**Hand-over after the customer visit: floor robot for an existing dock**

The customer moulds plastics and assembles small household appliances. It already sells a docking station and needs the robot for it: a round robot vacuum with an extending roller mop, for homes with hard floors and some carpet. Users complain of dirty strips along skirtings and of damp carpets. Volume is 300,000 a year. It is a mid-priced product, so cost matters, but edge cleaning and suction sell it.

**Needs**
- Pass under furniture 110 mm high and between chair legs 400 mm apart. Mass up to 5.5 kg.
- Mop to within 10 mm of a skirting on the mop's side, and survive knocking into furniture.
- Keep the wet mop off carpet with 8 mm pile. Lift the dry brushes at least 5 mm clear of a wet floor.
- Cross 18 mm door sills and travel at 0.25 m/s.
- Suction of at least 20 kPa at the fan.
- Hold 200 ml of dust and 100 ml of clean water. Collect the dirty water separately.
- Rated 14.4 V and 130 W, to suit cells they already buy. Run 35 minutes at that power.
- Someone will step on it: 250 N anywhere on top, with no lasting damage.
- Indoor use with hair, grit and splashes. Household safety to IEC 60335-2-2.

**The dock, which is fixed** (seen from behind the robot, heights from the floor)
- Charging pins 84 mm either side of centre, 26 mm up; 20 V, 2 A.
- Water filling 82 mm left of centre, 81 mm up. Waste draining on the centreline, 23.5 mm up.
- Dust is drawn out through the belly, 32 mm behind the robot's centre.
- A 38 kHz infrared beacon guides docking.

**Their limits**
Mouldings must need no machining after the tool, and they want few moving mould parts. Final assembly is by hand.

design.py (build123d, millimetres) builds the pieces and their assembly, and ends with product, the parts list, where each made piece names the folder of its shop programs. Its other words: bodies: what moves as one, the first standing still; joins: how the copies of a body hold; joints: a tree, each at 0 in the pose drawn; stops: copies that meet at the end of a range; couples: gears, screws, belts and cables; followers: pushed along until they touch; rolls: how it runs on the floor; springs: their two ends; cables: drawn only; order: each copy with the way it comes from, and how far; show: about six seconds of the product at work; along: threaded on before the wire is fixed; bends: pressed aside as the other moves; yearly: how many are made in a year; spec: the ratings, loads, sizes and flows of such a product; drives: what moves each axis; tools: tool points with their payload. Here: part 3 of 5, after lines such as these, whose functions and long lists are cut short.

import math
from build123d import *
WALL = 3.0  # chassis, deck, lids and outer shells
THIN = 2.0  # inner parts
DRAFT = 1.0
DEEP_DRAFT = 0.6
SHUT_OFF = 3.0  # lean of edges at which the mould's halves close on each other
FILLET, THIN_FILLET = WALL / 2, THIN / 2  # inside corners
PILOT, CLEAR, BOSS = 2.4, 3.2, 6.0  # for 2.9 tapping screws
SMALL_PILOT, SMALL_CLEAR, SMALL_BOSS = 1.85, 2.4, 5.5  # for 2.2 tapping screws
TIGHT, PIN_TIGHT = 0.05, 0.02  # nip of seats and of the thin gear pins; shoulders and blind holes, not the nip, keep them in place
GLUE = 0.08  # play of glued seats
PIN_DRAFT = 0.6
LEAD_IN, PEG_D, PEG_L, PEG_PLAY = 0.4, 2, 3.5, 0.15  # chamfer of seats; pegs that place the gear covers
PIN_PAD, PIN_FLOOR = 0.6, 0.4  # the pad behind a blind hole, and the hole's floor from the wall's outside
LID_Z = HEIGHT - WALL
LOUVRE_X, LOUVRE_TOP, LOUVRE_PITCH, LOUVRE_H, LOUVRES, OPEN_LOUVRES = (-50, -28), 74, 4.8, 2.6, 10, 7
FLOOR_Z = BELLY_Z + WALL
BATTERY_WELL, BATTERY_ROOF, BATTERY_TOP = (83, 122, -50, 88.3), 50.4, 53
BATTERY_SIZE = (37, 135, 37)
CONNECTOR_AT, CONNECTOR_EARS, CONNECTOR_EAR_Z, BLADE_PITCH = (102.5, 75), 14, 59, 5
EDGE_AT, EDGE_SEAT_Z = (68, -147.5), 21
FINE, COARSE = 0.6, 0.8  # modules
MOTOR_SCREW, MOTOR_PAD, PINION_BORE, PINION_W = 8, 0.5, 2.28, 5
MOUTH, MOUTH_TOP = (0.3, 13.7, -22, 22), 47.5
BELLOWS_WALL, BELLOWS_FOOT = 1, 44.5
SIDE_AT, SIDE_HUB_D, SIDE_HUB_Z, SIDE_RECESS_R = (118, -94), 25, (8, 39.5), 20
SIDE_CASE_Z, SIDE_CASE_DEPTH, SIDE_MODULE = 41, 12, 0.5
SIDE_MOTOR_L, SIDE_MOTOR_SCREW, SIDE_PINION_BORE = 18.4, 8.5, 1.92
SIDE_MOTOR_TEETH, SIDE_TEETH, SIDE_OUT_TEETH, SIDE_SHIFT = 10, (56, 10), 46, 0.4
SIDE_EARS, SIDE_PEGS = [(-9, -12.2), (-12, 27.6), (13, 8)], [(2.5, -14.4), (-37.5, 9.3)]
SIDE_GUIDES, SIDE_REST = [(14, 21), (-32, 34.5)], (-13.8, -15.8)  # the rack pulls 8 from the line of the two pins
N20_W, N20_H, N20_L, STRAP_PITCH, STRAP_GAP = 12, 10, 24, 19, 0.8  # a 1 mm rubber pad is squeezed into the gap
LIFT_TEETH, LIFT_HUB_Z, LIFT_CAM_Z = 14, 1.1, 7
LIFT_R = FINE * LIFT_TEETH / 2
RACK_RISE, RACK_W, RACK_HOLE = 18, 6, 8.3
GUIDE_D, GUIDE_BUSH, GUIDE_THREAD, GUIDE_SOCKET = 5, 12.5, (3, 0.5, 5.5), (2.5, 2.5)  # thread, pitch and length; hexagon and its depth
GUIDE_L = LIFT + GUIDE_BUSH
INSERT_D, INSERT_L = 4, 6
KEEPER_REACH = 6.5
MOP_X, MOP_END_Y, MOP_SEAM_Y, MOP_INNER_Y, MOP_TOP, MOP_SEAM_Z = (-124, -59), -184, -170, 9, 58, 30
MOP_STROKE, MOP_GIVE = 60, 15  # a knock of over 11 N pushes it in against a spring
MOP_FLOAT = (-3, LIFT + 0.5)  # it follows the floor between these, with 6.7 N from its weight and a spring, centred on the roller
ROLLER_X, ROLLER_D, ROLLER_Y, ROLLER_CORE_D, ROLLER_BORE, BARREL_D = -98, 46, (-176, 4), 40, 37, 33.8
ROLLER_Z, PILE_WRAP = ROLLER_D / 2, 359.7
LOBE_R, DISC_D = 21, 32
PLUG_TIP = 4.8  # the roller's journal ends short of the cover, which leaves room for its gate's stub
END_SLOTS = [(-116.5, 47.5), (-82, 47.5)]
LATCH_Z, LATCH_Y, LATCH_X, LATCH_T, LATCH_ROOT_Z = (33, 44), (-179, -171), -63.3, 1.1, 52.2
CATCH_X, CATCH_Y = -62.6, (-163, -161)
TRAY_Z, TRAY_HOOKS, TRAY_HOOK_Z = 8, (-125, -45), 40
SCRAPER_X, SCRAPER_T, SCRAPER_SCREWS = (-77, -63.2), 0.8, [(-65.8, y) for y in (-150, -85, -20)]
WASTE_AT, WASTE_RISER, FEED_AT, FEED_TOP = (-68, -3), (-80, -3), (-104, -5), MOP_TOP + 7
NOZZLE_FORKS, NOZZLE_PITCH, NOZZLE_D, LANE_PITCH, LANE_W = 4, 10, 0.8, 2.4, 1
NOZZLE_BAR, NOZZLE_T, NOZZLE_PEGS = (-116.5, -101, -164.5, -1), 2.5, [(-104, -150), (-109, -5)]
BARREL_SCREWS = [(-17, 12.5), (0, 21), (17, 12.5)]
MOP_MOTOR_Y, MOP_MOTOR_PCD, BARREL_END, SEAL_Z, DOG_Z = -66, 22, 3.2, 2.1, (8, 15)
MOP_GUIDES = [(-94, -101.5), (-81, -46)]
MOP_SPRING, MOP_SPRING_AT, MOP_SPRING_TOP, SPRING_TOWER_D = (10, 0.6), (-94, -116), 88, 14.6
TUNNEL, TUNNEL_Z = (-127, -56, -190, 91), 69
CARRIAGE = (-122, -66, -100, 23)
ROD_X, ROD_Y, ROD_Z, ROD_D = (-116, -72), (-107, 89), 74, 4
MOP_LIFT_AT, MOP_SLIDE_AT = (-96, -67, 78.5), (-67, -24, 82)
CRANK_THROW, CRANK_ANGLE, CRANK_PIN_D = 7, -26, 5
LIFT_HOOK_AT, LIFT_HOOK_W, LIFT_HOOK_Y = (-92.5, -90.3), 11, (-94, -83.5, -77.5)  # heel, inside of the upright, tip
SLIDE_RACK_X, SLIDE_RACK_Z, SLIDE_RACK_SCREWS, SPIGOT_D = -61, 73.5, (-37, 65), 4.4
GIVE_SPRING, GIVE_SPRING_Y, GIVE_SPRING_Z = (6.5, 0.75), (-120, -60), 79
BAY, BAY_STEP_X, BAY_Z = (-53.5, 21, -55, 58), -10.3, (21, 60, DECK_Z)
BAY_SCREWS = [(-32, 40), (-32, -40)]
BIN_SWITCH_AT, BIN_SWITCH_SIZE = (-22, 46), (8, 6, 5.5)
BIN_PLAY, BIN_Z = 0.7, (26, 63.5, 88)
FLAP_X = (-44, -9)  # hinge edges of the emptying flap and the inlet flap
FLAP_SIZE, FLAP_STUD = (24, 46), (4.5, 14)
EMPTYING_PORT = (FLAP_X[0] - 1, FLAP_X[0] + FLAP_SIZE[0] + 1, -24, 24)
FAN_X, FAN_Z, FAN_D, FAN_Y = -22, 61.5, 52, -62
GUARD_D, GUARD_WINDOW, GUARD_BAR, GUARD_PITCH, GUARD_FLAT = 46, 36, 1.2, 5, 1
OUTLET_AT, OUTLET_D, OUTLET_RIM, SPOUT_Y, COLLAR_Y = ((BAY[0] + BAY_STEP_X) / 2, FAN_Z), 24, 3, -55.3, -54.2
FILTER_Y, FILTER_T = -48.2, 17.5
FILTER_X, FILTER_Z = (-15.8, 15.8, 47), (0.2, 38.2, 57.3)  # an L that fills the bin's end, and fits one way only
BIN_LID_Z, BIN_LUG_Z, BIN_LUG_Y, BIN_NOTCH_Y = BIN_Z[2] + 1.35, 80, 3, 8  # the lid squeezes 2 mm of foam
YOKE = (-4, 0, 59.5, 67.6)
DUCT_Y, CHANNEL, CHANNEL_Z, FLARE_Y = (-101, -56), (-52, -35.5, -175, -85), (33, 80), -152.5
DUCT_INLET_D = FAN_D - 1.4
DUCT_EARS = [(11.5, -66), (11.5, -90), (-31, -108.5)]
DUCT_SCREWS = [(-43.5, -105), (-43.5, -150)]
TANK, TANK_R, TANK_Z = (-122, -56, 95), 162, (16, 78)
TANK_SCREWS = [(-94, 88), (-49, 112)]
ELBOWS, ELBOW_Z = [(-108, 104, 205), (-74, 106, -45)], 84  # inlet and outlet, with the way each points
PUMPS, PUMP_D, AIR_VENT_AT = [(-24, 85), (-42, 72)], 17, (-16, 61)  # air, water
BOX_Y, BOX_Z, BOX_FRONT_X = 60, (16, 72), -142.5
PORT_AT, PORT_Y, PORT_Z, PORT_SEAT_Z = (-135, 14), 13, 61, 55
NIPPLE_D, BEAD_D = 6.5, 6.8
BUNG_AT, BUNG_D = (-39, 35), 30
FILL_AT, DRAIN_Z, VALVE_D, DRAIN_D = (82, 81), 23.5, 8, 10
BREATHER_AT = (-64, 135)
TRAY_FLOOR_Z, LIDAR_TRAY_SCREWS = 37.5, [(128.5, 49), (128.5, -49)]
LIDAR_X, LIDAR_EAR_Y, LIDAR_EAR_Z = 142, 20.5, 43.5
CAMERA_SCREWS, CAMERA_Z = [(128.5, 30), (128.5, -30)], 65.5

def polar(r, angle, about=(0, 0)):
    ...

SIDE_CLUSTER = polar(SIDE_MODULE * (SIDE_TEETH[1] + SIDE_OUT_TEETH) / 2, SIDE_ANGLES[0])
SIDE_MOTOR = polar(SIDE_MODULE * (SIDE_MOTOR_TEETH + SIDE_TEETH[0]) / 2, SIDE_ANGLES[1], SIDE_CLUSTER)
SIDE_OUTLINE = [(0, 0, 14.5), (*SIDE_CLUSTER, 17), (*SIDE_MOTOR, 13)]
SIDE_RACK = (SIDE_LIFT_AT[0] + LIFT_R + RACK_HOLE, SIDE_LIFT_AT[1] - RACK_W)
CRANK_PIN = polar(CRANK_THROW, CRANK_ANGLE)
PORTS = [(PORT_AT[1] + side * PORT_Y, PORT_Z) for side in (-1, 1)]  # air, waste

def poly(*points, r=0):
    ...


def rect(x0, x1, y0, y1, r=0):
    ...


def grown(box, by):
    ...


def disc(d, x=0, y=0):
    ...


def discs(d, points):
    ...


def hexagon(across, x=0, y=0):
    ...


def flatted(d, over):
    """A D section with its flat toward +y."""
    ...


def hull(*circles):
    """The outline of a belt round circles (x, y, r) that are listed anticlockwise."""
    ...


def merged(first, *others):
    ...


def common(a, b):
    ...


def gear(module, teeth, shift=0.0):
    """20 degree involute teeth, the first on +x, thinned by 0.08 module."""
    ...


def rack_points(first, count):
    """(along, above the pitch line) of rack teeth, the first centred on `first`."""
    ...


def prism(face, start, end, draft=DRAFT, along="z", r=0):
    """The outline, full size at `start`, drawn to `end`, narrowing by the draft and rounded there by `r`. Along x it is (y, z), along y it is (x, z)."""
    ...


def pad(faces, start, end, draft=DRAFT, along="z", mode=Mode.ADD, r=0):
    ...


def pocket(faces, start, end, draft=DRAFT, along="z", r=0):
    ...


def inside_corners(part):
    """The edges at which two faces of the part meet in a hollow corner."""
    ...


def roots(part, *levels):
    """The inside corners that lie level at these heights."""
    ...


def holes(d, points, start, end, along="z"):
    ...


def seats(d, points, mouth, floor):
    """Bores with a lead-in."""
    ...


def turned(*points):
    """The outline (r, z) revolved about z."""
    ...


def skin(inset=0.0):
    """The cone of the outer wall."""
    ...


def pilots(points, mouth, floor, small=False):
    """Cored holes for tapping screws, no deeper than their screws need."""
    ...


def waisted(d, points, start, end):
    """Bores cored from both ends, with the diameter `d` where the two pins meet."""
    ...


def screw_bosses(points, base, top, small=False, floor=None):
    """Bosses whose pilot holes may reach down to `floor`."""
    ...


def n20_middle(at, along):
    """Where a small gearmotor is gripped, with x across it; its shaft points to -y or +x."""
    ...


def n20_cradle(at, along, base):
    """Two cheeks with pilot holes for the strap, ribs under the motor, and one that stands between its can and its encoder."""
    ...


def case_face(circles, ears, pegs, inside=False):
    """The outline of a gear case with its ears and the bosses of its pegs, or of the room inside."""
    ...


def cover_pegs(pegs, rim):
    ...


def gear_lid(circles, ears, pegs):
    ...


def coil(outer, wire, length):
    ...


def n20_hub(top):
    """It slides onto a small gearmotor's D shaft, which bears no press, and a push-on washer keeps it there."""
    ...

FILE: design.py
def make_side_gear_case():
    rack = (SIDE_RACK[0] - SIDE_AT[0], SIDE_RACK[1] - SIDE_AT[1])
    with BuildPart() as case:
        pad(case_face(SIDE_OUTLINE, SIDE_EARS, SIDE_PEGS), SIDE_CASE_DEPTH, 0, -DEEP_DRAFT)
        pad([hull((x, y, 4.8), (x * 0.4, y * 0.4, 8)) for x, y in (*SIDE_GUIDES, SIDE_REST)] + [rect(rack[0] - 8.5, rack[0] + 4.5, 20, rack[1] + 3.2, 1)], 0, THIN, 0)
        pad(discs(9, SIDE_GUIDES), 1, GUIDE_BUSH)
        pad([hull((x * 0.86, y * 0.86, 0.9), (x * 0.5, y * 0.5, 0.9)) for x, y in SIDE_GUIDES], 1, SIDE_CASE_DEPTH - 2, DEEP_DRAFT)
        pocket(case_face(SIDE_OUTLINE, SIDE_EARS, SIDE_PEGS, inside=True), SIDE_CASE_DEPTH, THIN, DEEP_DRAFT, r=THIN_FILLET)
        pilots(SIDE_EARS, SIDE_CASE_DEPTH, 0, small=True)
        cover_pegs(SIDE_PEGS, SIDE_CASE_DEPTH)
        waisted(GUIDE_D + 0.15, SIDE_GUIDES, 0, GUIDE_BUSH)
        pad(disc(BOSS, *rack), 0, -6)
        pilots([rack], THIN, -6)
        pad(disc(16), 0, -8)
        fillet(roots(case.part, 0).sort_by(SortBy.LENGTH)[-1], THIN_FILLET)
        seats(12 - TIGHT, [(0, 0)], -8, 0)  # seat of the bush
        holes(9, [(0, 0)], 0, THIN)
        pad(disc(5, *SIDE_CLUSTER), 0, -PIN_PAD, 0)
        seats(2 - PIN_TIGHT, [SIDE_CLUSTER], THIN, PIN_FLOOR)
    return case.part


def make_side_gear_cover():
    with BuildPart() as cover:
        gear_lid(SIDE_OUTLINE, SIDE_EARS, SIDE_PEGS)
        pad(disc(5, *SIDE_CLUSTER), 0, -2.1, 0)
        pad(disc(3, 3, -3), 0, -5.6)  # holds the spindle down
        seats(2 - PIN_TIGHT, [SIDE_CLUSTER], -2.1, PIN_FLOOR + 0.15)
        holes(6.5, [SIDE_MOTOR], 0, THIN)
        holes(2.2, [(SIDE_MOTOR[0], SIDE_MOTOR[1] + y) for y in (-SIDE_MOTOR_SCREW, SIDE_MOTOR_SCREW)], 0, THIN)
    return cover.part


def make_side_pinion():
    with BuildPart() as pinion:
        pad(gear(SIDE_MODULE, SIDE_MOTOR_TEETH, SIDE_SHIFT), 0, PINION_W, 0)
        holes(SIDE_PINION_BORE, [(0, 0)], 0, PINION_W)
    return pinion.part


def make_side_cluster():
    with BuildPart() as cluster:
        pad(gear(SIDE_MODULE, SIDE_TEETH[1], SIDE_SHIFT), 0, 4.5, 0)
        pad(gear(SIDE_MODULE, SIDE_TEETH[0], -SIDE_SHIFT), 4.5, 7.5, 0)
        pocket(disc(23).cut(disc(8.4)).faces()[0], 7.5, 6.3, 0)
        holes(2.15, [(0, 0)], 0, 7.5)
    return cluster.part


def make_side_spindle():
    with BuildPart() as spindle:
        pad(gear(SIDE_MODULE, SIDE_OUT_TEETH, -SIDE_SHIFT), 2.7, 6.2, 0)
        pad(disc(12), 2.7, THIN + 0.1, 0)
        pad(disc(8.6), THIN + 0.1, 0.1, DRAFT)
        pad(disc(7.9), 0.1, -7.5, 0)  # runs in the bush
        pad(disc(7.9), -7.5, -13, DRAFT)
        pad(hexagon(6.5), -13, -19, 0.5)
        pilots([(0, 0)], -19, -10)
        pocket(disc(3.6), 6.2, -10)
    return spindle.part


# ---------------------------------------------------------------- lifts

def make_lift_pinion():
    with BuildPart() as pinion:
        pad(gear(FINE, LIFT_TEETH), 3, 3 + RACK_W, 0)
        n20_hub(3 + RACK_W)
    return pinion.part


def make_lift_rack():
    """It stands on y = 0, with its pitch line on x = 0 and a gap at the pinion's height."""
    teeth = [(-h, y) for y, h in rack_points(RACK_RISE - 6.5 * math.pi * FINE, 9)]
    with BuildPart() as rack:
        pad(poly((teeth[0][0], 0), *teeth, (3.8, teeth[-1][1]), (3.8, WALL + 1), (4.8, WALL), (RACK_HOLE + 4, WALL), (RACK_HOLE + 4, 0)), -RACK_W / 2, RACK_W / 2, 0)
        holes(3, [(RACK_HOLE, 0)], 0, WALL, "y")
    return rack.part


def make_lift_crank():
    with BuildPart() as crank:
        pad(hull((0, 0, 3.8), (*CRANK_PIN, 3)), LIFT_CAM_Z, 3)
        pad(disc(CRANK_PIN_D, *CRANK_PIN), LIFT_CAM_Z, LIFT_CAM_Z + 8.5, 0.5)
        n20_hub(LIFT_CAM_Z)
    return crank.part


def make_lift_hook():
    """The crank lifts the mop by its ledge, and turns away from it to let the mop float."""
    (x, _), (heel, upright_y, tip) = LIFT_HOOK_AT, LIFT_HOOK_Y
    ledge, back = MOP_LIFT_AT[2] + CRANK_PIN[1] + CRANK_PIN_D / 2, upright_y - WALL
    outline = poly((heel, MOP_TOP), (upright_y, MOP_TOP), (upright_y, ledge), (tip, ledge), (tip, ledge + WALL), (back, ledge + WALL), (back, MOP_TOP + WALL), (heel, MOP_TOP + WALL), r=0.6)
    with BuildPart() as hook:
        for side in (-1, 1):
            pad(outline, x, x + side * LIFT_HOOK_W / 2, 0.5, "x")
        holes(CLEAR, [LIFT_HOOK_AT], MOP_TOP - 1, MOP_TOP + WALL + 1)
    return hook.part


def make_slide_rack():
    """It slides on two spigots, and a spring holds it at the outer end of its slots."""
    pitch, top, r = MOP_SLIDE_AT[2] - LIFT_R, SLIDE_RACK_Z + THIN, SPIGOT_D / 2
    teeth = [(y, pitch + h) for y, h in rack_points(MOP_SLIDE_AT[1] - 3 * math.pi * FINE, 39)]
    with BuildPart() as rack:
        pad(poly((teeth[0][0], SLIDE_RACK_Z), *teeth, (teeth[-1][0], SLIDE_RACK_Z)), -2, 2, 0, "x")
        pad(rect(-4, 4, GIVE_SPRING_Y[1] - 0.5, SLIDE_RACK_SCREWS[1] + 5, 2), SLIDE_RACK_Z, top, 0)
        pad(disc(SPIGOT_D, 0, GIVE_SPRING_Y[1] + r), top, GIVE_SPRING_Z + 5, 0.5)
        pocket([hull((0, y - MOP_GIVE + 0.1, r + 0.1), (0, y - 0.1, r + 0.1)) for y in SLIDE_RACK_SCREWS], SLIDE_RACK_Z, top, 0)
    return rack.part


def make_give_spring():
    with BuildPart() as spring:
        coil(*GIVE_SPRING, GIVE_SPRING_Y[1] - GIVE_SPRING_Y[0])
    return spring.part


def make_mop_spring():
    with BuildPart() as spring:
        coil(*MOP_SPRING, MOP_SPRING_TOP - MOP_TOP)
    return spring.part


def make_motor_strap():
    with BuildPart() as strap:
        pad(rect(-STRAP_PITCH / 2 - 3.5, STRAP_PITCH / 2 + 3.5, -4, 4, 1.5), 0, 1, 0)
        holes(SMALL_CLEAR, [(-STRAP_PITCH / 2, 0), (STRAP_PITCH / 2, 0)], 0, 1)
    return strap.part


def make_motor_pad():
    with BuildPart() as rubber:
        pad(rect(-5, 5, -4, 4, 1), 0, 1, 0)
    return rubber.part


def make_rod_keeper():
    with BuildPart() as keeper:
        pad(rect(-3.5, KEEPER_REACH + 3.5, -3, 3, 1.5), 0, 1, 0)
        holes(SMALL_CLEAR, [(0, 0)], 0, 1)
    return keeper.part


# ---------------------------------------------------------------- mop

def cassette_section(inset=0.0, foot=MOP_SEAM_Z):
    """The cassette's upper box, seen from its end."""
    x0, x1, top = MOP_X[0] + inset, MOP_X[1] - inset, MOP_TOP - inset
    face = poly((x0, foot), (x1, foot), (x1 - 0.5, top), (x0 + 0.5, top))
    return face.fillet_2d(max(4.5 - inset, 0.8), face.vertices().sort_by(Axis.Y)[-2:])


def make_mop_housing():
    ceiling, inner = MOP_TOP - THIN, MOP_X[1] - THIN
    with BuildPart() as housing:
        pad(cassette_section(), MOP_SEAM_Y, MOP_INNER_Y, 0, "y")
        add(common(prism(cassette_section(THIN, MOP_SEAM_Z - 1), MOP_SEAM_Y - 1, MOP_INNER_Y, 0, "y"), prism(rect(-140, -40, -190, MOP_INNER_Y - THIN), MOP_SEAM_Z, MOP_TOP, 0.5)), mode=Mode.SUBTRACT)
        fillet(inside_corners(housing.part), THIN_FILLET)
        pad([rect(MOP_X[0] + 3, MOP_X[0] + 7, y, y + 7, 1) for y in (MOP_SEAM_Y + 1, MOP_SEAM_Y + 11)], MOP_TOP - 1, MOP_TOP + 0.8, 5)
        # seats of the pins, the hook and the spring
        pad(discs(8.5, MOP_GUIDES), ceiling, MOP_TOP - INSERT_L - 3)
        holes(INSERT_D - TIGHT, MOP_GUIDES, MOP_TOP, MOP_TOP - INSERT_L - 1)
        screw_bosses([LIFT_HOOK_AT], ceiling, MOP_TOP - 9, floor=MOP_TOP)
        pad([rect(*sorted(LIFT_HOOK_AT[0] + side * (LIFT_HOOK_W / 2 + out) for out in (0.1, 1.5)), LIFT_HOOK_Y[0] + 1, LIFT_HOOK_Y[1] - 1) for side in (-1, 1)], MOP_TOP, MOP_TOP + 1.5, 0)
        pad(disc(8.4, *MOP_SPRING_AT), MOP_TOP, MOP_TOP + 4, 3)
        pocket(disc(5.2, *MOP_SPRING_AT), MOP_TOP + 4, MOP_TOP)
        # the scraper's bosses, which also guide the tray's tabs, windows for its hooks, and the latch's catch
        screw_bosses(SCRAPER_SCREWS, ceiling, MOP_SEAM_Z, small=True)
        pad([rect(x + 2, inner + 1, y - 0.7, y + 0.7) for x, y in SCRAPER_SCREWS], TRAY_HOOK_Z, ceiling, -0.5)
        pocket([rect(y - 4.2, y + 4.2, TRAY_HOOK_Z + 0.2, TRAY_HOOK_Z + 4) for y in TRAY_HOOKS], inner - 1, MOP_X[1], 0, "x")
        pad(rect(CATCH_X, inner + 1, *CATCH_Y), MOP_SEAM_Z, ceiling - 1, -0.5)
        # pegs for the nozzle bar, a barbed spigot for a hose of 2.5 bore, and the waste hose's way
        pad(discs(PEG_D, NOZZLE_PEGS), ceiling, ceiling - THIN, 0)
        add(turned((0, 0), (1.5, 0), (1.45, 4), (1.7, 4.3), (1.2, FEED_TOP - MOP_TOP), (0, FEED_TOP - MOP_TOP)).moved(Pos(*FEED_AT, MOP_TOP)))
        pocket(disc(1.5, *FEED_AT), FEED_TOP, ceiling - 1, PIN_DRAFT)
        holes(8, [WASTE_RISER], ceiling, MOP_TOP)
        holes(BARREL_D + 0.4, [(ROLLER_X, ROLLER_Z)], MOP_INNER_Y - 3, MOP_INNER_Y, "y")
        holes(SMALL_CLEAR, [(ROLLER_X + x, ROLLER_Z + z) for x, z in BARREL_SCREWS], MOP_INNER_Y - 3, MOP_INNER_Y, "y")
    return housing.part


def end_cover_notches():
    """The cover's wall is open for the roller and the latch."""
    return [prism(rect(MOP_X[0] + THIN + 0.3, MOP_X[1] - THIN - 0.3, -5, MOP_SEAM_Z + THIN + 1), MOP_SEAM_Y, ROLLER_Y[0] - 1, SHUT_OFF, "y"),
            prism(rect(MOP_X[1] - 3.8, MOP_X[1] + 1, LATCH_Z[0] - 0.2, LATCH_Z[1] + 0.2), MOP_END_Y + WALL + 0.8, MOP_SEAM_Y, -SHUT_OFF, "y")]

def make_mop_end_cover():
    face, axis = MOP_END_Y + WALL, (ROLLER_X, ROLLER_Z)
    outline = lambda inset: merged(cassette_section(inset, MOP_SEAM_Z + inset), disc(2 * (LOBE_R - inset), *axis), rect(ROLLER_X - LOBE_R + inset, ROLLER_X + LOBE_R - inset, ROLLER_Z, MOP_SEAM_Z + 5))
    with BuildPart() as cover:
        pad(outline(0), MOP_SEAM_Y, MOP_END_Y, DRAFT, "y")
        fillet(cover.faces().sort_by(Axis.Y)[0].edges(), 1.6)
        pocket(outline(THIN), MOP_SEAM_Y, face, DRAFT, "y", 0.8)
        add(end_cover_notches(), mode=Mode.SUBTRACT)
        holes(DISC_D + 0.4, [axis], MOP_END_Y, MOP_END_Y + 0.8, "y")
        pocket(disc(DISC_D + 7, *axis).cut(disc(DISC_D + 5, *axis)).faces()[0], MOP_END_Y, MOP_END_Y + 0.4, 0, "y")
        pocket([rect(x - 3.5, x + 3.5, z - 6.5, z + 6.5, 1.5).cut(rect(x - 1.5, x + 1.5, z - 7, z + 4.5, 0.6)).faces()[0] for x, z in END_SLOTS], MOP_END_Y, MOP_END_Y + 1.3, 0, "y")
        # bearing seat, and the tongue that enters the housing
        pad(disc(17, *axis), face, ROLLER_Y[0], DRAFT, "y")
        fillet(inside_corners(cover.part).sort_by_distance((ROLLER_X, face, ROLLER_Z))[0], THIN_FILLET)
        pocket(disc(13 + GLUE, *axis), ROLLER_Y[0] - 5, ROLLER_Y[0], -0.55, "y")
        holes(10.5, [axis], face, face - 0.6, "y")
        tongue = lambda inset: common(cassette_section(inset).cut(cassette_section(THIN + 1.7, MOP_SEAM_Z - 1)).faces()[0], rect(-130, -50, LATCH_Z[1] + 2, 70))
        pad(tongue(THIN - 0.5), MOP_SEAM_Y, face, -DEEP_DRAFT, "y")
        fillet(inside_corners(cover.part).sort_by_distance((sum(MOP_X) / 2, face, MOP_TOP - 2 * THIN))[0], 0.5)
        pad(tongue(THIN + 0.05), MOP_SEAM_Y, MOP_SEAM_Y + 5, DEEP_DRAFT, "y")
    return cover.part


def make_mop_latch():
    """A leaf that hangs from a foot on the end cover. Button and barb are at its free end, and 3 N draws the barb off the housing's catch."""
    (y0, y1), (low, high), face = LATCH_Y, LATCH_Z, MOP_END_Y + WALL
    back, foot, catch = LATCH_X - LATCH_T, LATCH_ROOT_Z + 1.7, CATCH_Y[1] + 0.1
    with BuildPart() as latch:
        pad(rect(y0, y1, low, high, 1), LATCH_X, MOP_X[1] + 0.6, 2, "x")
        # leaf, foot, arm and barb
        pad(rect(y0, y1, low, foot, 1), LATCH_X, back, 0, "x")
        pad(poly((face, high + 2), (face + 1.5, high + 2), (face + 1.5, LATCH_ROOT_Z), (y1, LATCH_ROOT_Z), (y1, foot), (face + 0.4, foot), (face, foot - 0.4)), back, back - 9, 0.5, "x")
        pad(poly((back - 0.4, y1 - 1), (LATCH_X, y1 - 1), (LATCH_X, catch), (CATCH_X + 1.1, catch), (CATCH_X + 1.1, catch + 0.5), (LATCH_X - 0.3, catch + 3.5), (back - 0.4, catch + 3.5)), low, low + 4, 0)
        pocket(rect(y0 + 1.3, y1 - 1.3, low + 1.3, high - 1.3, 0.5), back, MOP_X[1] - 0.8, 2, "x")
    return latch.part


def make_mop_disc():
    with BuildPart() as plate:
        pad(disc(DISC_D), 0, 1, 0)
    return plate.part


def make_mop_tray():
    x0, x1, rim = ROLLER_X + ROLLER_D / 2 + 0.2, MOP_X[1], MOP_SEAM_Z
    back, front, tabs = SCRAPER_X[1] + 0.3, MOP_X[1] - THIN - 0.15, [y for _, y in SCRAPER_SCREWS[::2]]
    with BuildPart() as tray:
        pad(rect(x0, x1, MOP_END_Y, MOP_INNER_Y, 1), TRAY_Z, rim, DEEP_DRAFT)
        pocket(rect(x0 + 1.8, x1 - 1.8, MOP_END_Y + 1.8, MOP_INNER_Y - 1.8, 1.4), rim, TRAY_Z + THIN, DEEP_DRAFT, r=THIN_FILLET)
        # low toward the roller; two tabs guide it, and two hooks let it pull off for rinsing at about 16 N
        pocket(rect(x0 - 1, x0 + 3, ROLLER_Y[0] - 1, ROLLER_Y[1] + 1), rim, ROLLER_Z - 1)
        pad([rect(back, x1 - 1, y - 4, y + 4) for y in (*tabs, *TRAY_HOOKS)], rim, TRAY_Z + 1, -DEEP_DRAFT)
        pad([rect(back, front, y - 4, y + 4) for y in tabs], rim, TRAY_HOOK_Z - 1, 1.5)
        z = TRAY_HOOK_Z
        hook = poly((back, rim), (front, rim), (front - 0.3, z), (front + 0.55, z + 0.9), (front + 0.55, z + 1.3), (front - 0.7, z + 3.5), (back + 0.2, z + 3.5))
        add([common(prism(hook, y - 5, y + 5, 0, "y"), prism(rect(x0, x1, y - 4, y + 4), rim, z + 4)) for y in TRAY_HOOKS])
    return tray.part


def make_scraper():
    with BuildPart() as scraper:
        pad(rect(*SCRAPER_X, *ROLLER_Y, 0.5), 0, SCRAPER_T, 0)
        holes(SMALL_CLEAR, SCRAPER_SCREWS, 0, SCRAPER_T)
        holes(6.1, [WASTE_AT], 0, SCRAPER_T)
    return scraper.part


def nozzle_lanes():
    """The runs of a channel that forks again and again, so that each nozzle has the same length of it, and the nozzles' places."""
    x, ends = FEED_AT[0], [sum(ROLLER_Y) / 2]
    runs = [(x, x, ends[0], FEED_AT[1])]
    for fork in range(NOZZLE_FORKS):
        reach, lane = NOZZLE_PITCH * 2 ** (NOZZLE_FORKS - fork - 2), x - LANE_PITCH
        runs += [run for y in ends for run in ((lane, x, y, y), (lane, lane, y - reach, y + reach))]
        x, ends = lane, [y + side * reach for y in ends for side in (-1, 1)]
    return runs, [(x, y) for y in ends]


def make_nozzle_bar():
    """The housing's roof closes its channels. The pump doses in pulses of 150 ml/min, which start all 16 nozzles."""
    top, (runs, nozzles) = MOP_TOP - THIN, nozzle_lanes()
    with BuildPart() as bar:
        pad(rect(*NOZZLE_BAR, 2), top, top - NOZZLE_T)
        pocket([rect(*grown(run, LANE_W / 2)) for run in runs] + [disc(2, *FEED_AT)], top, top - LANE_W, 0)
        holes(NOZZLE_D, nozzles, top, top - NOZZLE_T)
        holes(PEG_D + PEG_PLAY, NOZZLE_PEGS, top, top - NOZZLE_T)
    return bar.part


def make_motor_barrel():
    """It stands on the housing's end wall at z = 0 and reaches into the roller."""
    seat = MOP_INNER_Y - MOP_MOTOR_Y
    with BuildPart() as barrel:
        pad(common(hull((0, 0, 19), *[(x, y, 3.5) for x, y in BARREL_SCREWS[::-1]]), rect(-30, 30, -18.5, 30)), 0, -WALL, 0)
        pad(discs(SMALL_BOSS, BARREL_SCREWS), -WALL, -6)
        pad(disc(BARREL_D), 0, seat + BARREL_END, 0.5)
        pad(disc(14.8), seat + BARREL_END, seat + SEAL_Z + 3, 0)
        pocket(disc(28.3), seat, -WALL, -0.5)
        fillet(roots(barrel.part, seat), 0.6)
        holes(16.1, [(0, 0)], seat, seat + 2)
        holes(11.8, [(0, 0)], seat, seat + SEAL_Z + 3)  # grips the rubber rim of the lip seal
        holes(CLEAR, [polar(MOP_MOTOR_PCD / 2, turn) for turn in (45, 225)], seat, seat + BARREL_END)
        holes(SMALL_PILOT, BARREL_SCREWS, 0, -6)
    return barrel.part


def make_barrel_cap():
    with BuildPart() as cap:
        pad(disc(34), 0, -THIN, 0)
        pad(disc(29.4).cut(disc(26)).faces()[0], 0, 2.5, 0)
        holes(9, [(0, 0)], 0, -1)
        holes(4, [(0, 0)], 0, -THIN)  # for a grommet
    return cap.part


def make_drive_dog():
    with BuildPart() as dog:
        pad(hexagon(12), *DOG_Z, PIN_DRAFT)
        chamfer(dog.faces().sort_by(Axis.Z)[-1].edges(), 0.8)
        pocket(flatted(6 - TIGHT, 5.5 - TIGHT), *DOG_Z, 0)
    return dog.part


def make_roller_core():
    with BuildPart() as core:
        pad(disc(ROLLER_CORE_D).cut(disc(ROLLER_BORE)).faces()[0], 0, ROLLER_Y[1] - ROLLER_Y[0], 0)
    return core.part


def make_roller_pile():
    with BuildPart() as pile:
        section = rect(ROLLER_CORE_D / 2, ROLLER_D / 2, 0, ROLLER_Y[1] - ROLLER_Y[0]).moved(Plane.XZ.location)
        revolve(section.rotate(Axis.Z, -90), Axis.Z, PILE_WRAP)
    return pile.part


def make_roller_bush():
    """It carries the core's open end on the root of the motor's barrel."""
    bore, seat = BARREL_D / 2 + 0.2, (ROLLER_BORE - 0.04) / 2
    with BuildPart() as bush:
        add(turned((bore + 0.5, -0.8), (seat + 1, -0.8), (seat + 1, 0), (seat, 0), (seat, 5), (seat - 0.4, 6), (bore + 0.05, 6), (bore, 0)))
    return bush.part


def make_roller_socket():
    with BuildPart() as socket:
        pad(disc(ROLLER_BORE - 0.04), 7.5, 17.5, 0.8)
        pocket(disc(ROLLER_BORE - 4), 7.5, 15.5)
        pad(disc(17.5), 16, 7.5)
        fillet(roots(socket.part, 15.5), THIN_FILLET)
        pad(disc(17.5), 17.5, 18.5)
        pocket(hexagon(12.3), 7.5, 16.8, PIN_DRAFT, r=THIN_FILLET)  # blind, so that the core stays dry
    return socket.part


def make_roller_plug():
    with BuildPart() as plug:
        pad(disc(ROLLER_BORE - 0.04), -8, 0, 0.8)
        pocket(disc(ROLLER_BORE - 4), -8, -2.6)
        holes(20, [(0, 0)], 0, -0.6)
        pad(disc(8), -1, 0, 0)
        pad(disc(5.9), 0, 3.2, 0)  # slips into a 686 bearing
        pad(disc(5.9), 3.2, PLUG_TIP, 48)  # and finds it from 1.8 off centre
        pocket(disc(2.8), -3, 3)
    return plug.part


def carriage_tongue(grow=0.0):
    r = SPRING_TOWER_D / 2 + 0.2 + grow
    return hull((*MOP_SPRING_AT, r), (MOP_SPRING_AT[0], CARRIAGE[2] + 2, r))


def make_carriage():
    low, top, bush = TUNNEL_Z, TUNNEL_Z + THIN, (MOP_TOP + MOP_FLOAT[1], MOP_TOP + GUIDE_L + MOP_FLOAT[0])
    with BuildPart() as carriage:
        pad([rect(*CARRIAGE, 2), carriage_tongue()], low, top, 0)
        pad([rect(x, x + 2.2, CARRIAGE[2] + 9, CARRIAGE[3] - 9) for x in (CARRIAGE[0], CARRIAGE[1] - 2.2)], top, top + 5, 0.5)
        fillet(roots(carriage.part, top).filter_by(Axis.Y), 0.8)
        pad([rect(x - 0.8, x + 0.8, CARRIAGE[2] + 1, -73) for x in (-106, -82)] + [rect(ROD_X[0] + 3, ROD_X[1] - 3, y - 0.8, y + 0.8) for y in (-96.5, 21)], top, top + 3)
        pad(disc(9, *MOP_GUIDES[1]), top, bush[1])
        fillet(roots(carriage.part, top).filter_by(lambda edge: edge.length > 10), 0.8)
        for motor, along in ((MOP_LIFT_AT, "y"), (MOP_SLIDE_AT, "x")):
            n20_cradle(motor, along, top)
            with Locations(n20_middle(motor, along)):
                pocket(discs(3.8, [(-STRAP_PITCH / 2, 0), (STRAP_PITCH / 2, 0)]), low, max(motor[2] - 3.4, top + 4), r=0.6)
        fillet(roots(carriage.part, top).filter_by_position(Axis.Y, MOP_LIFT_AT[1], 0), 0.8)
        pad([rect(x - 4.2, x + 4.2, y, y + 10) for x in ROD_X for y in (CARRIAGE[2] + 0.5, CARRIAGE[3] - 10.5)], top, ROD_Z + 4.2)
        pad(disc(9, *MOP_GUIDES[0]), top, bush[1])
        pad(discs(9, MOP_GUIDES), low, bush[0], 0)
        pad(disc(SPRING_TOWER_D, *MOP_SPRING_AT), top, MOP_SPRING_TOP + 1.5)
        pad(rect(MOP_SPRING_AT[0] - 0.9, MOP_SPRING_AT[0] + 0.9, MOP_SPRING_AT[1], MOP_GUIDES[0][1]), top, bush[1] - 1)
        pocket(disc(MOP_SPRING[0] + 1.2, *MOP_SPRING_AT), low, MOP_SPRING_TOP, r=0.4)
        waisted(GUIDE_D + 0.15, MOP_GUIDES, *bush)
        holes(ROD_D + 0.2, [(x, ROD_Z) for x in ROD_X], CARRIAGE[2], CARRIAGE[3], "y")
        # windows for the hook and the crank, the hoses and the roller's lead
        hook = rect(LIFT_HOOK_AT[0] - 8, LIFT_HOOK_AT[0] + 8, LIFT_HOOK_Y[0] - 0.6, MOP_LIFT_AT[1] - 2, 1)
        pocket([hook, poly((-111, -9), (-100, -9), (-100, 10), (-96, 10), (-96, 19), (-111, 19), r=1.5), disc(10, *WASTE_RISER)], low, top, 0)
    return carriage.part


# ---------------------------------------------------------------- air path

def stepped(inset, top, shelf, bottom, mode=Mode.ADD, floor=0):
    """The bin's shape: deep behind the main brush, shallow over it, with both floors rounded by `floor`."""
    x0, x1, y0, y1 = grown(BAY, -inset)
    r = max(6 - inset, 1.6)
    pad(rect(x0, x1, y0, y1, r), top, shelf, DEEP_DRAFT, mode=mode, r=floor)
    pad(rect(x0, BAY_STEP_X - inset, y0, y1, r), top, bottom, DEEP_DRAFT, mode=mode, r=floor)


def bay_notches():
    """The bay's rim is open for the fan's spout and the lid's stirrups, and its yoke for the mop's leads."""
    x, z, r, top = *OUTLET_AT, OUTLET_D / 2 + OUTLET_RIM + 0.2, BAY_Z[2]
    flare = (top - z) * math.tan(math.radians(SHUT_OFF))
    slot = prism(merged(disc(2 * r, x, z), poly((x - r, z), (x + r, z), (x + r + flare, top), (x - r - flare, top))), BAY[2] - 4, BAY[2] + 4, 0, "y")
    return [common(slot, prism(rect(x - 2 * r, x + 2 * r, BAY[2] - 3, 0), top, z - r - 1, SHUT_OFF)),
            prism(rect(BAY[0] - 2, BAY[1] + 2, -BIN_NOTCH_Y, BIN_NOTCH_Y), top, BIN_LUG_Z - 5, SHUT_OFF),
            prism(rect(YOKE[0] - 1, YOKE[1] + 1, *YOKE[2:]), 78.5, top, -SHUT_OFF)]


def make_bin_bay():
    bottom, shelf, top = BAY_Z
    with BuildPart() as bay:
        stepped(0, top, shelf, bottom)
        fillet(roots(bay.part, shelf), THIN_FILLET)
        stepped(THIN, top, shelf + THIN, bottom + THIN, Mode.SUBTRACT, THIN_FILLET)
        pad(rect(*grown(EMPTYING_PORT, 1.6), 3), bottom + THIN, BIN_Z[0], 0)
        fillet(roots(bay.part, bottom + THIN), THIN_FILLET)
        pocket(rect(*EMPTYING_PORT, 2), BIN_Z[0], bottom)
        pocket(rect(*grown(MOUTH, THIN + BELLOWS_WALL + 0.05), 3.05 + BELLOWS_WALL), shelf, shelf + THIN, 0)
        pad([rect(x - 0.8, x + 0.8, BAY[3] - THIN - 0.55, BAY[3] - THIN + 0.3) for x in (OUTLET_AT[0] - 10, OUTLET_AT[0] + 10)], 84, bottom + 1, -DEEP_DRAFT)  # hold the bin to the fan's gasket
        # yoke for the mop's three leads
        pad(rect(*YOKE[:2], BAY[3] - 1, YOKE[3] + 2.2), top, 76.5, DEEP_DRAFT)
        holes(CLEAR, BAY_SCREWS, bottom, bottom + THIN)
        add(bay_notches(), mode=Mode.SUBTRACT)
    return bay.part


def flap_studs(x):
    return [(x + FLAP_STUD[0], y) for y in (-FLAP_STUD[1], FLAP_STUD[1])]


def filter_wedge(x, root, way, land, height):
    """A rib that presses the filter on its gasket. Those of the bin hold only its foot, so it is free once the lid is off."""
    y = FILTER_Y + FILTER_T + 0.03 - (root - BIN_Z[0] - THIN) * math.tan(math.radians(DEEP_DRAFT))
    at = lambda out, up: (y + out, root + way * up)
    side_view = poly(at(-1, -0.5), at(-1, land), at(0, land), at(2.2, height), at(4.5, height), at(7, -0.5))
    return common(prism(side_view, x - 2, x + 2, 0, "x"), prism(rect(x - 0.9, x + 0.9, y, y + 10), root, root + way * height, DEEP_DRAFT))


def make_dust_bin():
    bottom, shelf, top = BIN_Z
    outer = THIN + BIN_PLAY
    with BuildPart() as dust_bin:
        stepped(outer, top, shelf, bottom)
        fillet(roots(dust_bin.part, shelf), THIN_FILLET)
        chamfer(dust_bin.faces().sort_by(Axis.Z)[0].edges(), 1)
        pad(rect(BAY[0] + outer - 1.2, BAY[1] - outer + 1.2, -BIN_LUG_Y, BIN_LUG_Y), top, BIN_LUG_Z, DEEP_DRAFT)  # lugs for the lid's stirrups
        stepped(outer + THIN, top, shelf + THIN, bottom + THIN, Mode.SUBTRACT, 0.8)
        for x, z, way in ((FLAP_X[0], bottom, -1), (FLAP_X[1], shelf + THIN, 1)):
            pocket(rect(x + 10, x + FLAP_SIZE[0] - 2, -20, 20, 2), z, z - way * THIN, 0)
            pad(discs(3, flap_studs(x)), z, z + 2.5 * way, 0)
        add([filter_wedge(OUTLET_AT[0] + x, bottom + THIN, 1, 3, 9) for x in (-12, 12)])
        pad(disc(9, *BIN_SWITCH_AT), bottom + THIN, bottom + 2 * THIN, 0)  # the magnet here tells the robot that the bin is in
        holes(6 + GLUE, [BIN_SWITCH_AT], bottom, bottom + 2)
        holes(OUTLET_D, [OUTLET_AT], BAY[2], BAY[2] + 7, "y")
    return dust_bin.part


def make_bin_lid():
    top, outer = BIN_LID_Z, THIN + BIN_PLAY
    wells = [(-32, -2, y - 9, y + 9) for y in (-8, 24)]
    with BuildPart() as lid:
        pad(rect(*grown(BAY, -outer), 6 - outer), top, top + THIN, 0)
        plug = grown(BAY, -outer - THIN - 0.1)
        pad(rect(*plug, 1.6), top, top - 3.3, DEEP_DRAFT)
        pocket(rect(*grown(plug, -1.5), 1.2), top - 3.3, top, DEEP_DRAFT, r=THIN_FILLET)
        for wall, side in ((BAY[0] + outer, -1), (BAY[1] - outer, 1)):  # stirrups that snap over the bin's lugs; a fingernail frees each
            at = lambda out, z: (wall + side * out, z)
            across = lambda near, far: rect(*sorted((wall + side * near, wall + side * far)), -BIN_LUG_Y - 2.7, BIN_LUG_Y + 2.7)
            pad(across(0, 1.85), top, top + THIN, 0)
            pad(across(0.45, 1.85), top, BIN_LUG_Z - 4, 0.5)
            pocket(poly(at(0, BIN_LUG_Z), at(0, BIN_LUG_Z - 4), at(1.2, BIN_LUG_Z - 4)), -8, 8, 0, "y")
            pocket(rect(-BIN_LUG_Y - 0.3, BIN_LUG_Y + 0.3, BIN_LUG_Z, top - 0.5), wall, wall + side * 2, 0, "x")
        pad([rect(*grown(well, THIN), 7) for well in wells], top, top - 9, 3, r=THIN + THIN_FILLET)  # finger wells
        fillet(roots(lid.part, top).filter_by(lambda edge: wells[0][0] - WALL < (edge @ 0.5).X < wells[0][1] + WALL and abs((edge @ 0.5).Y) < 40), THIN_FILLET)
        pocket([rect(*well, 5) for well in wells], top + THIN, top - 7, 3, r=THIN_FILLET)
        add([filter_wedge(x, top, -1, 7, 13) for x in (-43, -18, 10)])
        pad([rect(-40, 8, y - 0.8, y + 0.8) for y in (-35, 44)], top + THIN, LID_Z - 0.2)  # the robot's lid bears on these
    return lid.part


def bin_flap(thickness):
    """It is glued along its hinge edge, on two studs."""
    pad(rect(0, FLAP_SIZE[0], -FLAP_SIZE[1] / 2, FLAP_SIZE[1] / 2, 2), 0, thickness, 0)
    holes(3 + GLUE, flap_studs(0), 0, thickness)


def make_inlet_flap():
    with BuildPart() as flap:
        bin_flap(1)
    return flap.part


def make_emptying_flap():
    """Thick enough for the fan's full suction, which holds it shut."""
    with BuildPart() as flap:
        bin_flap(THIN)
    return flap.part


def make_lid_gasket():
    with BuildPart() as gasket:
        pad(rect(*grown(BAY, -THIN - BIN_PLAY), 3.3), 0, 2, 0)
        pocket(rect(*grown(BAY, -2 * THIN - BIN_PLAY - 0.1), 1.6), 0, 2, 0)
    return gasket.part


def filter_corners(inset=0.0):
    (x0, x1, x2), (z0, z1, z2) = FILTER_X, FILTER_Z
    return [(x0 + inset, z0 + inset), (x1 - inset, z0 + inset), (x1 - inset, z1 + inset), (x2 - inset, z1 + inset), (x2 - inset, z2 - inset), (x0 + inset, z2 - inset)]


def make_filter_gasket():
    """Squeezed from 2 to 1.5 between the filter and the bin's wall."""
    with BuildPart() as gasket:
        pad(poly(*filter_corners(), r=1.5), 0, 2, 0)
        pocket(poly(*filter_corners(2.2), r=1.5), 0, 2, 0)
    return gasket.part


def make_outlet_gasket():
    """Squeezed from 3 to 2.2 between the fan's mount and the bin."""
    with BuildPart() as gasket:
        pad(disc(OUTLET_D + 2 * OUTLET_RIM), 0, 3, 0)
        holes(OUTLET_D, [(0, 0)], 0, 3)
    return gasket.part


def make_fan_mount():
    """A cup whose 2.3 mm wall the duct's halves squeeze to 2, with a spout toward the bin's outlet."""
    front, axis = FAN_Y + 4, (FAN_X, FAN_Z)
    spout = lambda rim: hull((*OUTLET_AT, OUTLET_D / 2 + rim), (*axis, 11 + rim))
    with BuildPart() as mount:
        pad(disc(FAN_D + 4.6, *axis), front, FAN_Y - 18, 0, "y")
        pad(spout(OUTLET_RIM), front, SPOUT_Y, 0, "y")
        pad(disc(OUTLET_D + 2 * OUTLET_RIM, *OUTLET_AT), SPOUT_Y, COLLAR_Y, 0, "y")
        holes(FAN_D, [axis], FAN_Y, FAN_Y - 18, "y")
        holes(GUARD_D, [axis], FAN_Y, FAN_Y + THIN, "y")
        pocket(spout(0.3), FAN_Y, SPOUT_Y - 1.7, 0, "y")
        holes(OUTLET_D, [OUTLET_AT], FAN_Y, COLLAR_Y, "y")
    return mount.part


def make_fan_guard():
    """Shut in between the fan and its mount; its gaps of 3.8 keep fingers from the impeller."""
    r, half = GUARD_WINDOW / 2 + 1, GUARD_BAR / 2
    with BuildPart() as guard:
        pad(disc(GUARD_D - 0.1), 0, THIN, 0)
        holes(GUARD_WINDOW, [(0, 0)], 0, THIN)
        bars = [rect(k * GUARD_PITCH - half, k * GUARD_PITCH + half, -r, r) for k in range(-3, 4)] + [rect(-r, r, -half, half)]
        pad([common(bar, disc(2 * r)) for bar in bars], 0, THIN, 0)
        pocket(rect(GUARD_D / 2 - GUARD_FLAT, GUARD_D, -r, r), 0, THIN, 0)  # this flat keeps the gate's stub off the mount
    return guard.part


def channel_outline(wall):
    x0, x1, y0, y1 = CHANNEL
    face = merged(rect(x0 + wall, x1 - wall, y0, y1 - wall), rect(x0 + wall, LOUVRE_X[1] + THIN - wall, y0, FLARE_Y - wall)).clean()
    return face.fillet_2d(THIN, face.vertices())


def fan_lead_notch():
    return prism(rect(FAN_X + 20, FAN_X + 32, -98.6, -93.9), FAN_Z, FAN_Z + 4.5, SHUT_OFF)


def fan_duct_half(way):
    """A trough round the fan and a channel that flares over the louvres; `way` is -1 below the split and 1 above it."""
    r, axis, end = FAN_D / 2 + 2, (FAN_X, FAN_Z), CHANNEL_Z[way > 0]
    drum = lambda radius, y0, y1, draft: common(prism(disc(2 * radius, *axis), y0 - 2, y1 + 2, 0, "y"), prism(rect(-70, 20, y0, y1), FAN_Z, FAN_Z + way * 32, draft))
    add(drum(r + THIN, *DUCT_Y, DEEP_DRAFT))
    add(common(prism(channel_outline(0), FAN_Z, end), skin(WALL + 0.3)))
    pad([hull((x, y, 3.3), (x - 3.5, y, 3.3)) for x, y in DUCT_EARS], FAN_Z, FAN_Z + (THIN if way > 0 else -6))
    rear = drum(r, DUCT_Y[0] + THIN, FAN_Y - 19.8, DEEP_DRAFT)
    rear = rear.fillet(THIN_FILLET, rear.faces().sort_by(Axis.Y)[0].edges().filter_by(GeomType.LINE, reverse=True))
    add([drum(r, FAN_Y - 18.3, FAN_Y + 4.3, DEEP_DRAFT), rear, drum(DUCT_INLET_D / 2, FAN_Y - 22, DUCT_Y[1] + 1, 0)], mode=Mode.SUBTRACT)
    pocket(channel_outline(THIN), FAN_Z, end - way * THIN, r=THIN_FILLET)
    holes(SMALL_CLEAR if way > 0 else SMALL_PILOT, DUCT_EARS, FAN_Z, FAN_Z + way * 6)


def make_lower_fan_duct():
    with BuildPart() as duct:
        fan_duct_half(-1)
        holes(CLEAR, DUCT_SCREWS, CHANNEL_Z[0], FAN_Z)
    return duct.part


def make_upper_fan_duct():
    with BuildPart() as duct:
        fan_duct_half(1)
        add(fan_lead_notch(), mode=Mode.SUBTRACT)
    return duct.part


def make_muffler():
    """It lines the channel's floor, and leaves the passage over it open."""
    with BuildPart() as foam:
        pad(rect(-5.8, 5.8, DUCT_SCREWS[1][1] + 4, DUCT_SCREWS[0][1] - 4, 1), 0, 10, 0)
    return foam.part


# ---------------------------------------------------------------- water path

def tank_outline(inset=0.0):
    face = common(rect(TANK[0] + inset, TANK[1] - inset, TANK[2] + inset, 200), disc(2 * (TANK_R - inset)))
    return face.fillet_2d(max(4 - inset, 0.6), face.vertices())


def make_clean_tank():
    with BuildPart() as tank:
        pad(tank_outline(), TANK_Z[1], TANK_Z[0], DEEP_DRAFT, r=THIN + THIN_FILLET)
        pocket(tank_outline(THIN), TANK_Z[1], TANK_Z[0] + THIN, DEEP_DRAFT, r=THIN_FILLET)
    return tank.part


def make_clean_tank_cover():
    top, sockets = TANK_Z[1] + THIN, [(x, y) for x, y, _ in ELBOWS]
    with BuildPart() as cover:
        pad([tank_outline()] + [hull((x, y, 3.8), (x + dx, y + dy, 4.5)) for (x, y), (dx, dy) in zip(TANK_SCREWS, ((0, 9), (-9, 0)))], TANK_Z[1], top, 0)
        pad(tank_outline(THIN + 0.1).cut(tank_outline(THIN + 1.3)).faces()[0], TANK_Z[1], TANK_Z[1] - 2, 0)
        holes(CLEAR, TANK_SCREWS, TANK_Z[1], top)
        pad(discs(7, sockets), TANK_Z[1], TANK_Z[1] - THIN)
        holes(4 + GLUE, sockets, TANK_Z[1] - THIN, top)
        holes(2, [BREATHER_AT], TANK_Z[1], top)
    return cover.part


def make_pump_boot():
    with BuildPart() as boot:
        pad(disc(PUMP_D + 3.4), 12, 0)
        pad(disc(PUMP_D + 3.4), 12, 16, 0)
        holes(PUMP_D - 0.5, [(0, 0)], 16, 6)
        holes(PUMP_D - 4, [(0, 0)], 6, 0)
    return boot.part


def make_dirty_box():
    box, shank, bead = (-BOX_Y + 0.5, BOX_Y - 0.5, BOX_Z[0], BOX_Z[1] - 0.5), NIPPLE_D / 2, BEAD_D / 2
    with BuildPart() as dirty:
        pad(rect(*box, 4), -176, BOX_FRONT_X, DEEP_DRAFT, "x")
        pocket(rect(*grown(box, -THIN), 2), -176, BOX_FRONT_X - THIN, DEEP_DRAFT, "x", THIN_FILLET)
        add(skin(WALL), mode=Mode.INTERSECT)
        nipple = turned((0, 0), (shank, 0), (shank, 3.9), (bead, 4.4), (bead, 4.7), (2.8, 6), (0, 6))  # its bead clicks into the port block
        add([nipple.moved(Location((BOX_FRONT_X, y, z), (0, 90, 0))) for y, z in PORTS])
        holes(4, PORTS, BOX_FRONT_X - THIN, BOX_FRONT_X + 6, "x")
        holes(BUNG_D, [BUNG_AT], BOX_FRONT_X - THIN, BOX_FRONT_X, "x")
        pad(rect(PORT_AT[1] - 0.9, PORT_AT[1] + 0.9, PORT_Z - 22, BOX_Z[1] - 1.5), BOX_FRONT_X - 1, BOX_FRONT_X - 17, DEEP_DRAFT, "x")  # baffle between waste inlet and air outlet
        fillet(inside_corners(dirty.part).filter_by(lambda edge: abs((edge @ 0.5).Y - PORT_AT[1]) < 1 and edge.length > 5), 0.8)
    return dirty.part


def make_rinse_bung():
    """It is peeled out by its ear to rinse the box; the box's vacuum draws it tight."""
    r = BUNG_D / 2
    with BuildPart() as bung:
        pad(hull((0, 0, r + 2.5), (r + 7, 0, 5)), 0, THIN, 0)
        add(turned((0, 0), (r + 0.2, 0), (r + 0.2, -THIN), (r + 0.6, -THIN - 0.6), (r - 0.6, -5), (0, -5)))
        pocket(disc(BUNG_D - 4), THIN, -3, 3)
    return bung.part


def make_dirty_box_cover():
    with BuildPart() as cover:
        add(common(prism(rect(-BOX_Y, BOX_Y, *BOX_Z, 4), -176, -150, 0, "x"), skin().cut(skin(WALL))))
        add(common(prism(rect(-26, 26, 38, 60, 6), -174, -160.5, 3, "x"), skin(1)))  # two finger wells, with a fin between them to pinch
        pocket([rect(*sorted((side, side * 24)), 40, 58, 4) for side in (-1, 1)], -175, -162.5, 2, "x", THIN_FILLET)
        holes(DRAIN_D + 0.1, [(0, DRAIN_Z)], -180, -165, "x")
    return cover.part


def make_port_block():
    with BuildPart() as block:
        pad(rect(-5.5, 5.5, -PORT_Y - 6, PORT_Y + 6, 2), PORT_SEAT_Z, PORT_Z + 5)
        pocket(rect(-3.5, 3.5, -6, 6, 1.5), PORT_Z + 5, PORT_SEAT_Z + WALL)
        holes(CLEAR, [(0, 0)], PORT_SEAT_Z, PORT_Z)
        holes(NIPPLE_D - 0.1, [(-PORT_Y, PORT_Z), (PORT_Y, PORT_Z)], -6, -1.3, "x")
        holes(BEAD_D + 0.1, [(-PORT_Y, PORT_Z), (PORT_Y, PORT_Z)], -3.6, -1.3, "x")
        holes(3.6, [(-PORT_Y, PORT_Z), (PORT_Y, PORT_Z)], -2, 1.5, "x")
        pad(discs(7.4, [(1.5, -PORT_Y), (1.5, PORT_Y)]), PORT_Z + 5, PORT_Z + 9)
        pocket([disc(3.8, 1.5, -PORT_Y), disc(4.7, 1.5, PORT_Y)], PORT_Z + 9, PORT_Z - 2.5, PIN_DRAFT)  # grip the air hose and the waste hose
    return block.part


# ---------------------------------------------------------------- bought parts

def round_part(*outline):
    with BuildPart() as part:
        add(turned(*outline))
    return part.part


def ring(bore, outer, width):
    return round_part((bore / 2, 0), (outer / 2, 0), (outer / 2, width), (bore / 2, width))


def dowel(d, length):
    return round_part((0, 0), (d / 2 - 0.2, 0), (d / 2, 0.2), (d / 2, length - 0.2), (d / 2 - 0.2, length), (0, length))


def make_insert():
    bore, outer = GUIDE_THREAD[0] / 2, INSERT_D / 2
    return round_part((bore, -INSERT_L), (outer, -INSERT_L), (outer, 0), (bore, 0))


def pan_screw(d, length, head, high, pointed=False):
    tip = [(0.1 * d, -length), (d / 2, 0.8 * d - length)] if pointed else [(0.38 * d, -length), (d / 2, 0.12 * d - length)]
    with BuildPart() as screw:
        add(turned((0, -length), *tip, (d / 2, 0), (head / 2, 0), (head / 2, 0.5 * high), (0.3 * head, high), (0, high)))
        arm, web = 0.26 * head, 0.06 * head
        pocket(merged(rect(-arm, arm, -web, web), rect(-web, web, -arm, arm)), high, 0.4 * high, 0)
    return screw.part


def can_motor(d, length, boss, boss_high, shaft, screws, thread, encoder=False):
    """A brushed can motor whose face lies on z = 0, with its screws along y."""
    with BuildPart() as motor:
        pad(disc(d), 0, -length, 0)
        chamfer(motor.edges().filter_by(GeomType.CIRCLE), 0.7)
        pad(disc(boss), 0, boss_high, 0)
        holes(shaft + 0.04, [(0, 0)], boss_high, -3)
        holes(thread, [(0, -screws), (0, screws)], 0, -3)
        pad([rect(x - 0.2, x + 0.2, -1.4, 1.4) for x in (-d / 3, d / 3)], -length, -length - 3, 0)  # terminals
        pad(disc(0.36 * d), -length, -length - 2, 0)
        if encoder:
            pad(disc(d - 2), -length - 2, -length - 3.2, 0)
            pad(disc(13), -length - 3.2, -length - 6, 0)
    return motor.part


def motor_shaft(d, length, over_flat=None, flat_from=1):
    with BuildPart() as shaft:
        pad(disc(d), -2.9, length, 0)
        if over_flat:
            pocket(rect(-d, d, over_flat - d / 2, d), length, flat_from, 0)
    return shaft.part


def make_n20_motor():
    with BuildPart() as motor:
        pad(rect(-N20_W / 2, N20_W / 2, -N20_H / 2, N20_H / 2, 0.5), 0, -9, 0)
        pad(common(disc(N20_W), rect(-7, 7, -N20_H / 2, N20_H / 2)), -9, -N20_L, 0)
        pad(disc(4), 0, 0.8, 0)
        holes(3.06, [(0, 0)], 0.8, -3)
        pad(disc(5), -N20_L, -25, 0)
        pad(disc(1), -25, -29, 0)
        pad(rect(-N20_W / 2, N20_W / 2, -N20_H / 2, N20_H / 2), -26, -27, 0)  # encoder board and magnet
        pad(disc(7.6), -29, -32, 0)
    return motor.part


def make_roller_motor():
    with BuildPart() as motor:
        pad(disc(28), 0, -27, 0)
        chamfer(motor.faces().sort_by(Axis.Z)[-1].edges(), 0.5)
        pad(disc(27.7), -27, -65, 0)
        pad(disc(16), 0, 2, 0)
        holes(6.06, [(0, 0)], 2, -3)
        holes(3, [polar(MOP_MOTOR_PCD / 2, 45 + 90 * k) for k in range(4)], 0, -5)
        pad([rect(x - 0.2, x + 0.2, -1.4, 1.4) for x in (-9, 9)], -65, -69, 0)
    return motor.part


def make_fan_housing():
    """Shroud, diffuser and motor; the inlet lies on z = 0."""
    r = FAN_D / 2
    with BuildPart() as fan:
        add(turned((11, 0), (r, 0), (r, 18), (18, 18), (18, 32), (15, 32), (15, 34), (0, 34), (0, 17), (2.05, 17), (2.05, 13), (r - 1.5, 13), (r - 1.5, 1.5), (11, 1.5)))
        holes(4, [polar(21.3, 24 * k) for k in range(15)], 12, 18)
    return fan.part


def make_fan_impeller():
    with BuildPart() as impeller:
        add(turned((0, 4), (3, 4), (7, 10.5), (22, 11), (22, 12.3), (2, 12.3), (2, 16.9), (0, 16.9)))
        with PolarLocations(0, 9):
            pad(poly((7, 0), (14, 4), (18, 11.5), (17.3, 11.9), (13.4, 4.6), (6.6, 0.7)), 11.5, 3, 0)
    return impeller.part


def make_lidar_base():
    ears = [(0, y) for y in (-LIDAR_EAR_Y, LIDAR_EAR_Y)]
    with BuildPart() as base:
        pad(rect(-14, 14, -16, 16, 3), TRAY_FLOOR_Z + THIN, 46.5, 0)
        pad(hull((*ears[0], 3), (*ears[1], 3)), LIDAR_EAR_Z, LIDAR_EAR_Z + THIN, 0)
        holes(SMALL_CLEAR, ears, LIDAR_EAR_Z, 47)
        holes(8.1, [(0, 0)], 46.5, 42)
    return base.part


def make_lidar_head():
    with BuildPart() as head:
        add(turned((0, 42.1), (4, 42.1), (4, 47), (14, 47), (14, 59), (13, 60), (0, 60)))
        holes(7, [(-4.5, 53), (4.5, 53)], 15, 10, "x")
    return head.part


def make_camera():
    with BuildPart() as camera:
        pad(rect(125, 150, -34, 34, 3), CAMERA_Z, CAMERA_Z + THIN, 0)
        pad(rect(141, 157, -30, 30, 3), CAMERA_Z, 83, 0)
        pad(discs(7, [(y, 70) for y in (-10, 0, 10)]) + discs(5, [(-20, 76), (20, 76)]), 157, 159, 0, "x")
        holes(CLEAR, CAMERA_SCREWS, CAMERA_Z, CAMERA_Z + THIN)
    return camera.part


def make_edge_sensor():
    with BuildPart() as sensor:
        pad(rect(-16, -9, -3, 4, 1), FLOOR_Z - EDGE_SEAT_Z, 32, 0)
        pad(rect(-10, 3, -3, 3, 1), 0, THIN, 0)
        holes(SMALL_CLEAR, [(0, 0)], 0, THIN)
        holes(3, [(-13.5, 19), (-13.5, 27)], -3, -2, "y")
    return sensor.part


def make_bumper_switch():
    with BuildPart() as switch:
        pad(rect(-3, 12.5, -3, 3, 1), 0, THIN, 0)
        pad(rect(6.5, 12.5, -5.5, 5.5), 0, 9.5, 0)
        pocket(rect(6, 13, -1.6, 1.6), 9.5, 2.8, 0)
        holes(SMALL_CLEAR, [(0, 0)], 0, THIN)
    return switch.part


def block(length, width, height, r=0):
    with BuildPart() as part:
        pad(rect(-length / 2, length / 2, -width / 2, width / 2, r), 0, height, 0)
    return part.part


def make_battery():
    length, width, height = BATTERY_SIZE
    with BuildPart() as pack:
        pad(rect(-length / 2, length / 2, 0, height, 9), -width / 2, width / 2, 0, "y")
        y = CONNECTOR_AT[1] - sum(BATTERY_WELL[2:]) / 2
        pocket([rect(k * BLADE_PITCH - 0.45, k * BLADE_PITCH + 0.45, y - 3.5, y + 3.5) for k in (-1, 0, 1)], height, height - 7, 0)
        pocket([rect(k * BLADE_PITCH - 1.95, k * BLADE_PITCH + 1.95, y - 5, y + 5) for k in (-1, 0, 1)], height, height - 1.5, 45)
    return pack.part


def make_battery_connector():
    """Its three blades reach through the roof of the well, so the pack plugs itself in from below."""
    ears, seat = [(-CONNECTOR_EARS, 0), (CONNECTOR_EARS, 0)], CONNECTOR_EAR_Z - BATTERY_TOP
    with BuildPart() as connector:
        pad(rect(-10.5, 10.5, -4, 4, 1), 0, seat + THIN, 0)
        pad(hull(*[(x, y, 3) for x, y in ears]), seat, seat + THIN, 0)
        pad([rect(k * BLADE_PITCH - 0.4, k * BLADE_PITCH + 0.4, -2.5, 2.5) for k in (-1, 0, 1)], 0, -10, 0)
        holes(SMALL_CLEAR, ears, seat, seat + THIN)
    return connector.part

def make_filter():
    """From the clean side: a plenum, 14 mm pleats and a mesh. It is lifted out by its tab."""
    top = FILTER_Z[2]
    with BuildPart() as element:
        pad(poly(*filter_corners(), r=1.5), 0, FILTER_T, 0, "y")
        pad(rect(-7, 7, FILTER_T - 3, FILTER_T + 10, 3), top - 1.5, top, 0)
        pocket(poly(*filter_corners(2.2), r=1.5), 0, 3, 0, "y")
        pocket([rect(x - 0.6, x + 0.6, FILTER_Z[x > FILTER_X[1] - 3] + 2.5, top - 2.5) for x in range(-12, 45, 2)], 2, FILTER_T - 1, 0, "y")
    return element.part


def make_strainer():
    """Its shoulder lies on z = 0, under the scraper, and its slots at the tray's floor."""
    foot = TRAY_Z + THIN + 0.8 - MOP_SEAM_Z + SCRAPER_T
    with BuildPart() as strainer:
        add(turned((0, foot), (4.5, foot), (4.5, 0), (3, 0), (3, 2), (2, 2), (2, 5.5), (1.5, 5.5), (1.5, -1), (3.7, -1), (3.7, foot + 0.8), (0, foot + 0.8)))
        with PolarLocations(0, 12):
            pocket(rect(2, 5, -0.4, 0.4), foot, foot + 4, 0)
    return strainer.part


def make_float_valve():
    """Its spigot points along +x; a ball in the cage below rises against the seat."""
    with BuildPart() as valve:
        pad(disc(10, -6.5), 3.5, -18, 0)
        pad(disc(4 - GLUE), -3, 3, 0, "x")
        pad(disc(6), -3, 0, 0, "x")
        holes(8, [(-6.5, 0)], -18, -3)
        holes(2.8, [(-6.5, 0)], -3, 1.4)
        holes(2.6, [(0, 0)], -6.5, 3, "x")
    return valve.part


def make_level_sensor():
    """Its plate faces a tank's wall, toward -x."""
    with BuildPart() as sensor:
        pad(rect(-7.3, -4.8, -7, 7), -10, THIN, 0)
        pad(rect(-6, 3.5, -3.5, 3.5, 1), 0, THIN, 0)
        holes(CLEAR, [(0, 0)], 0, THIN)
    return sensor.part
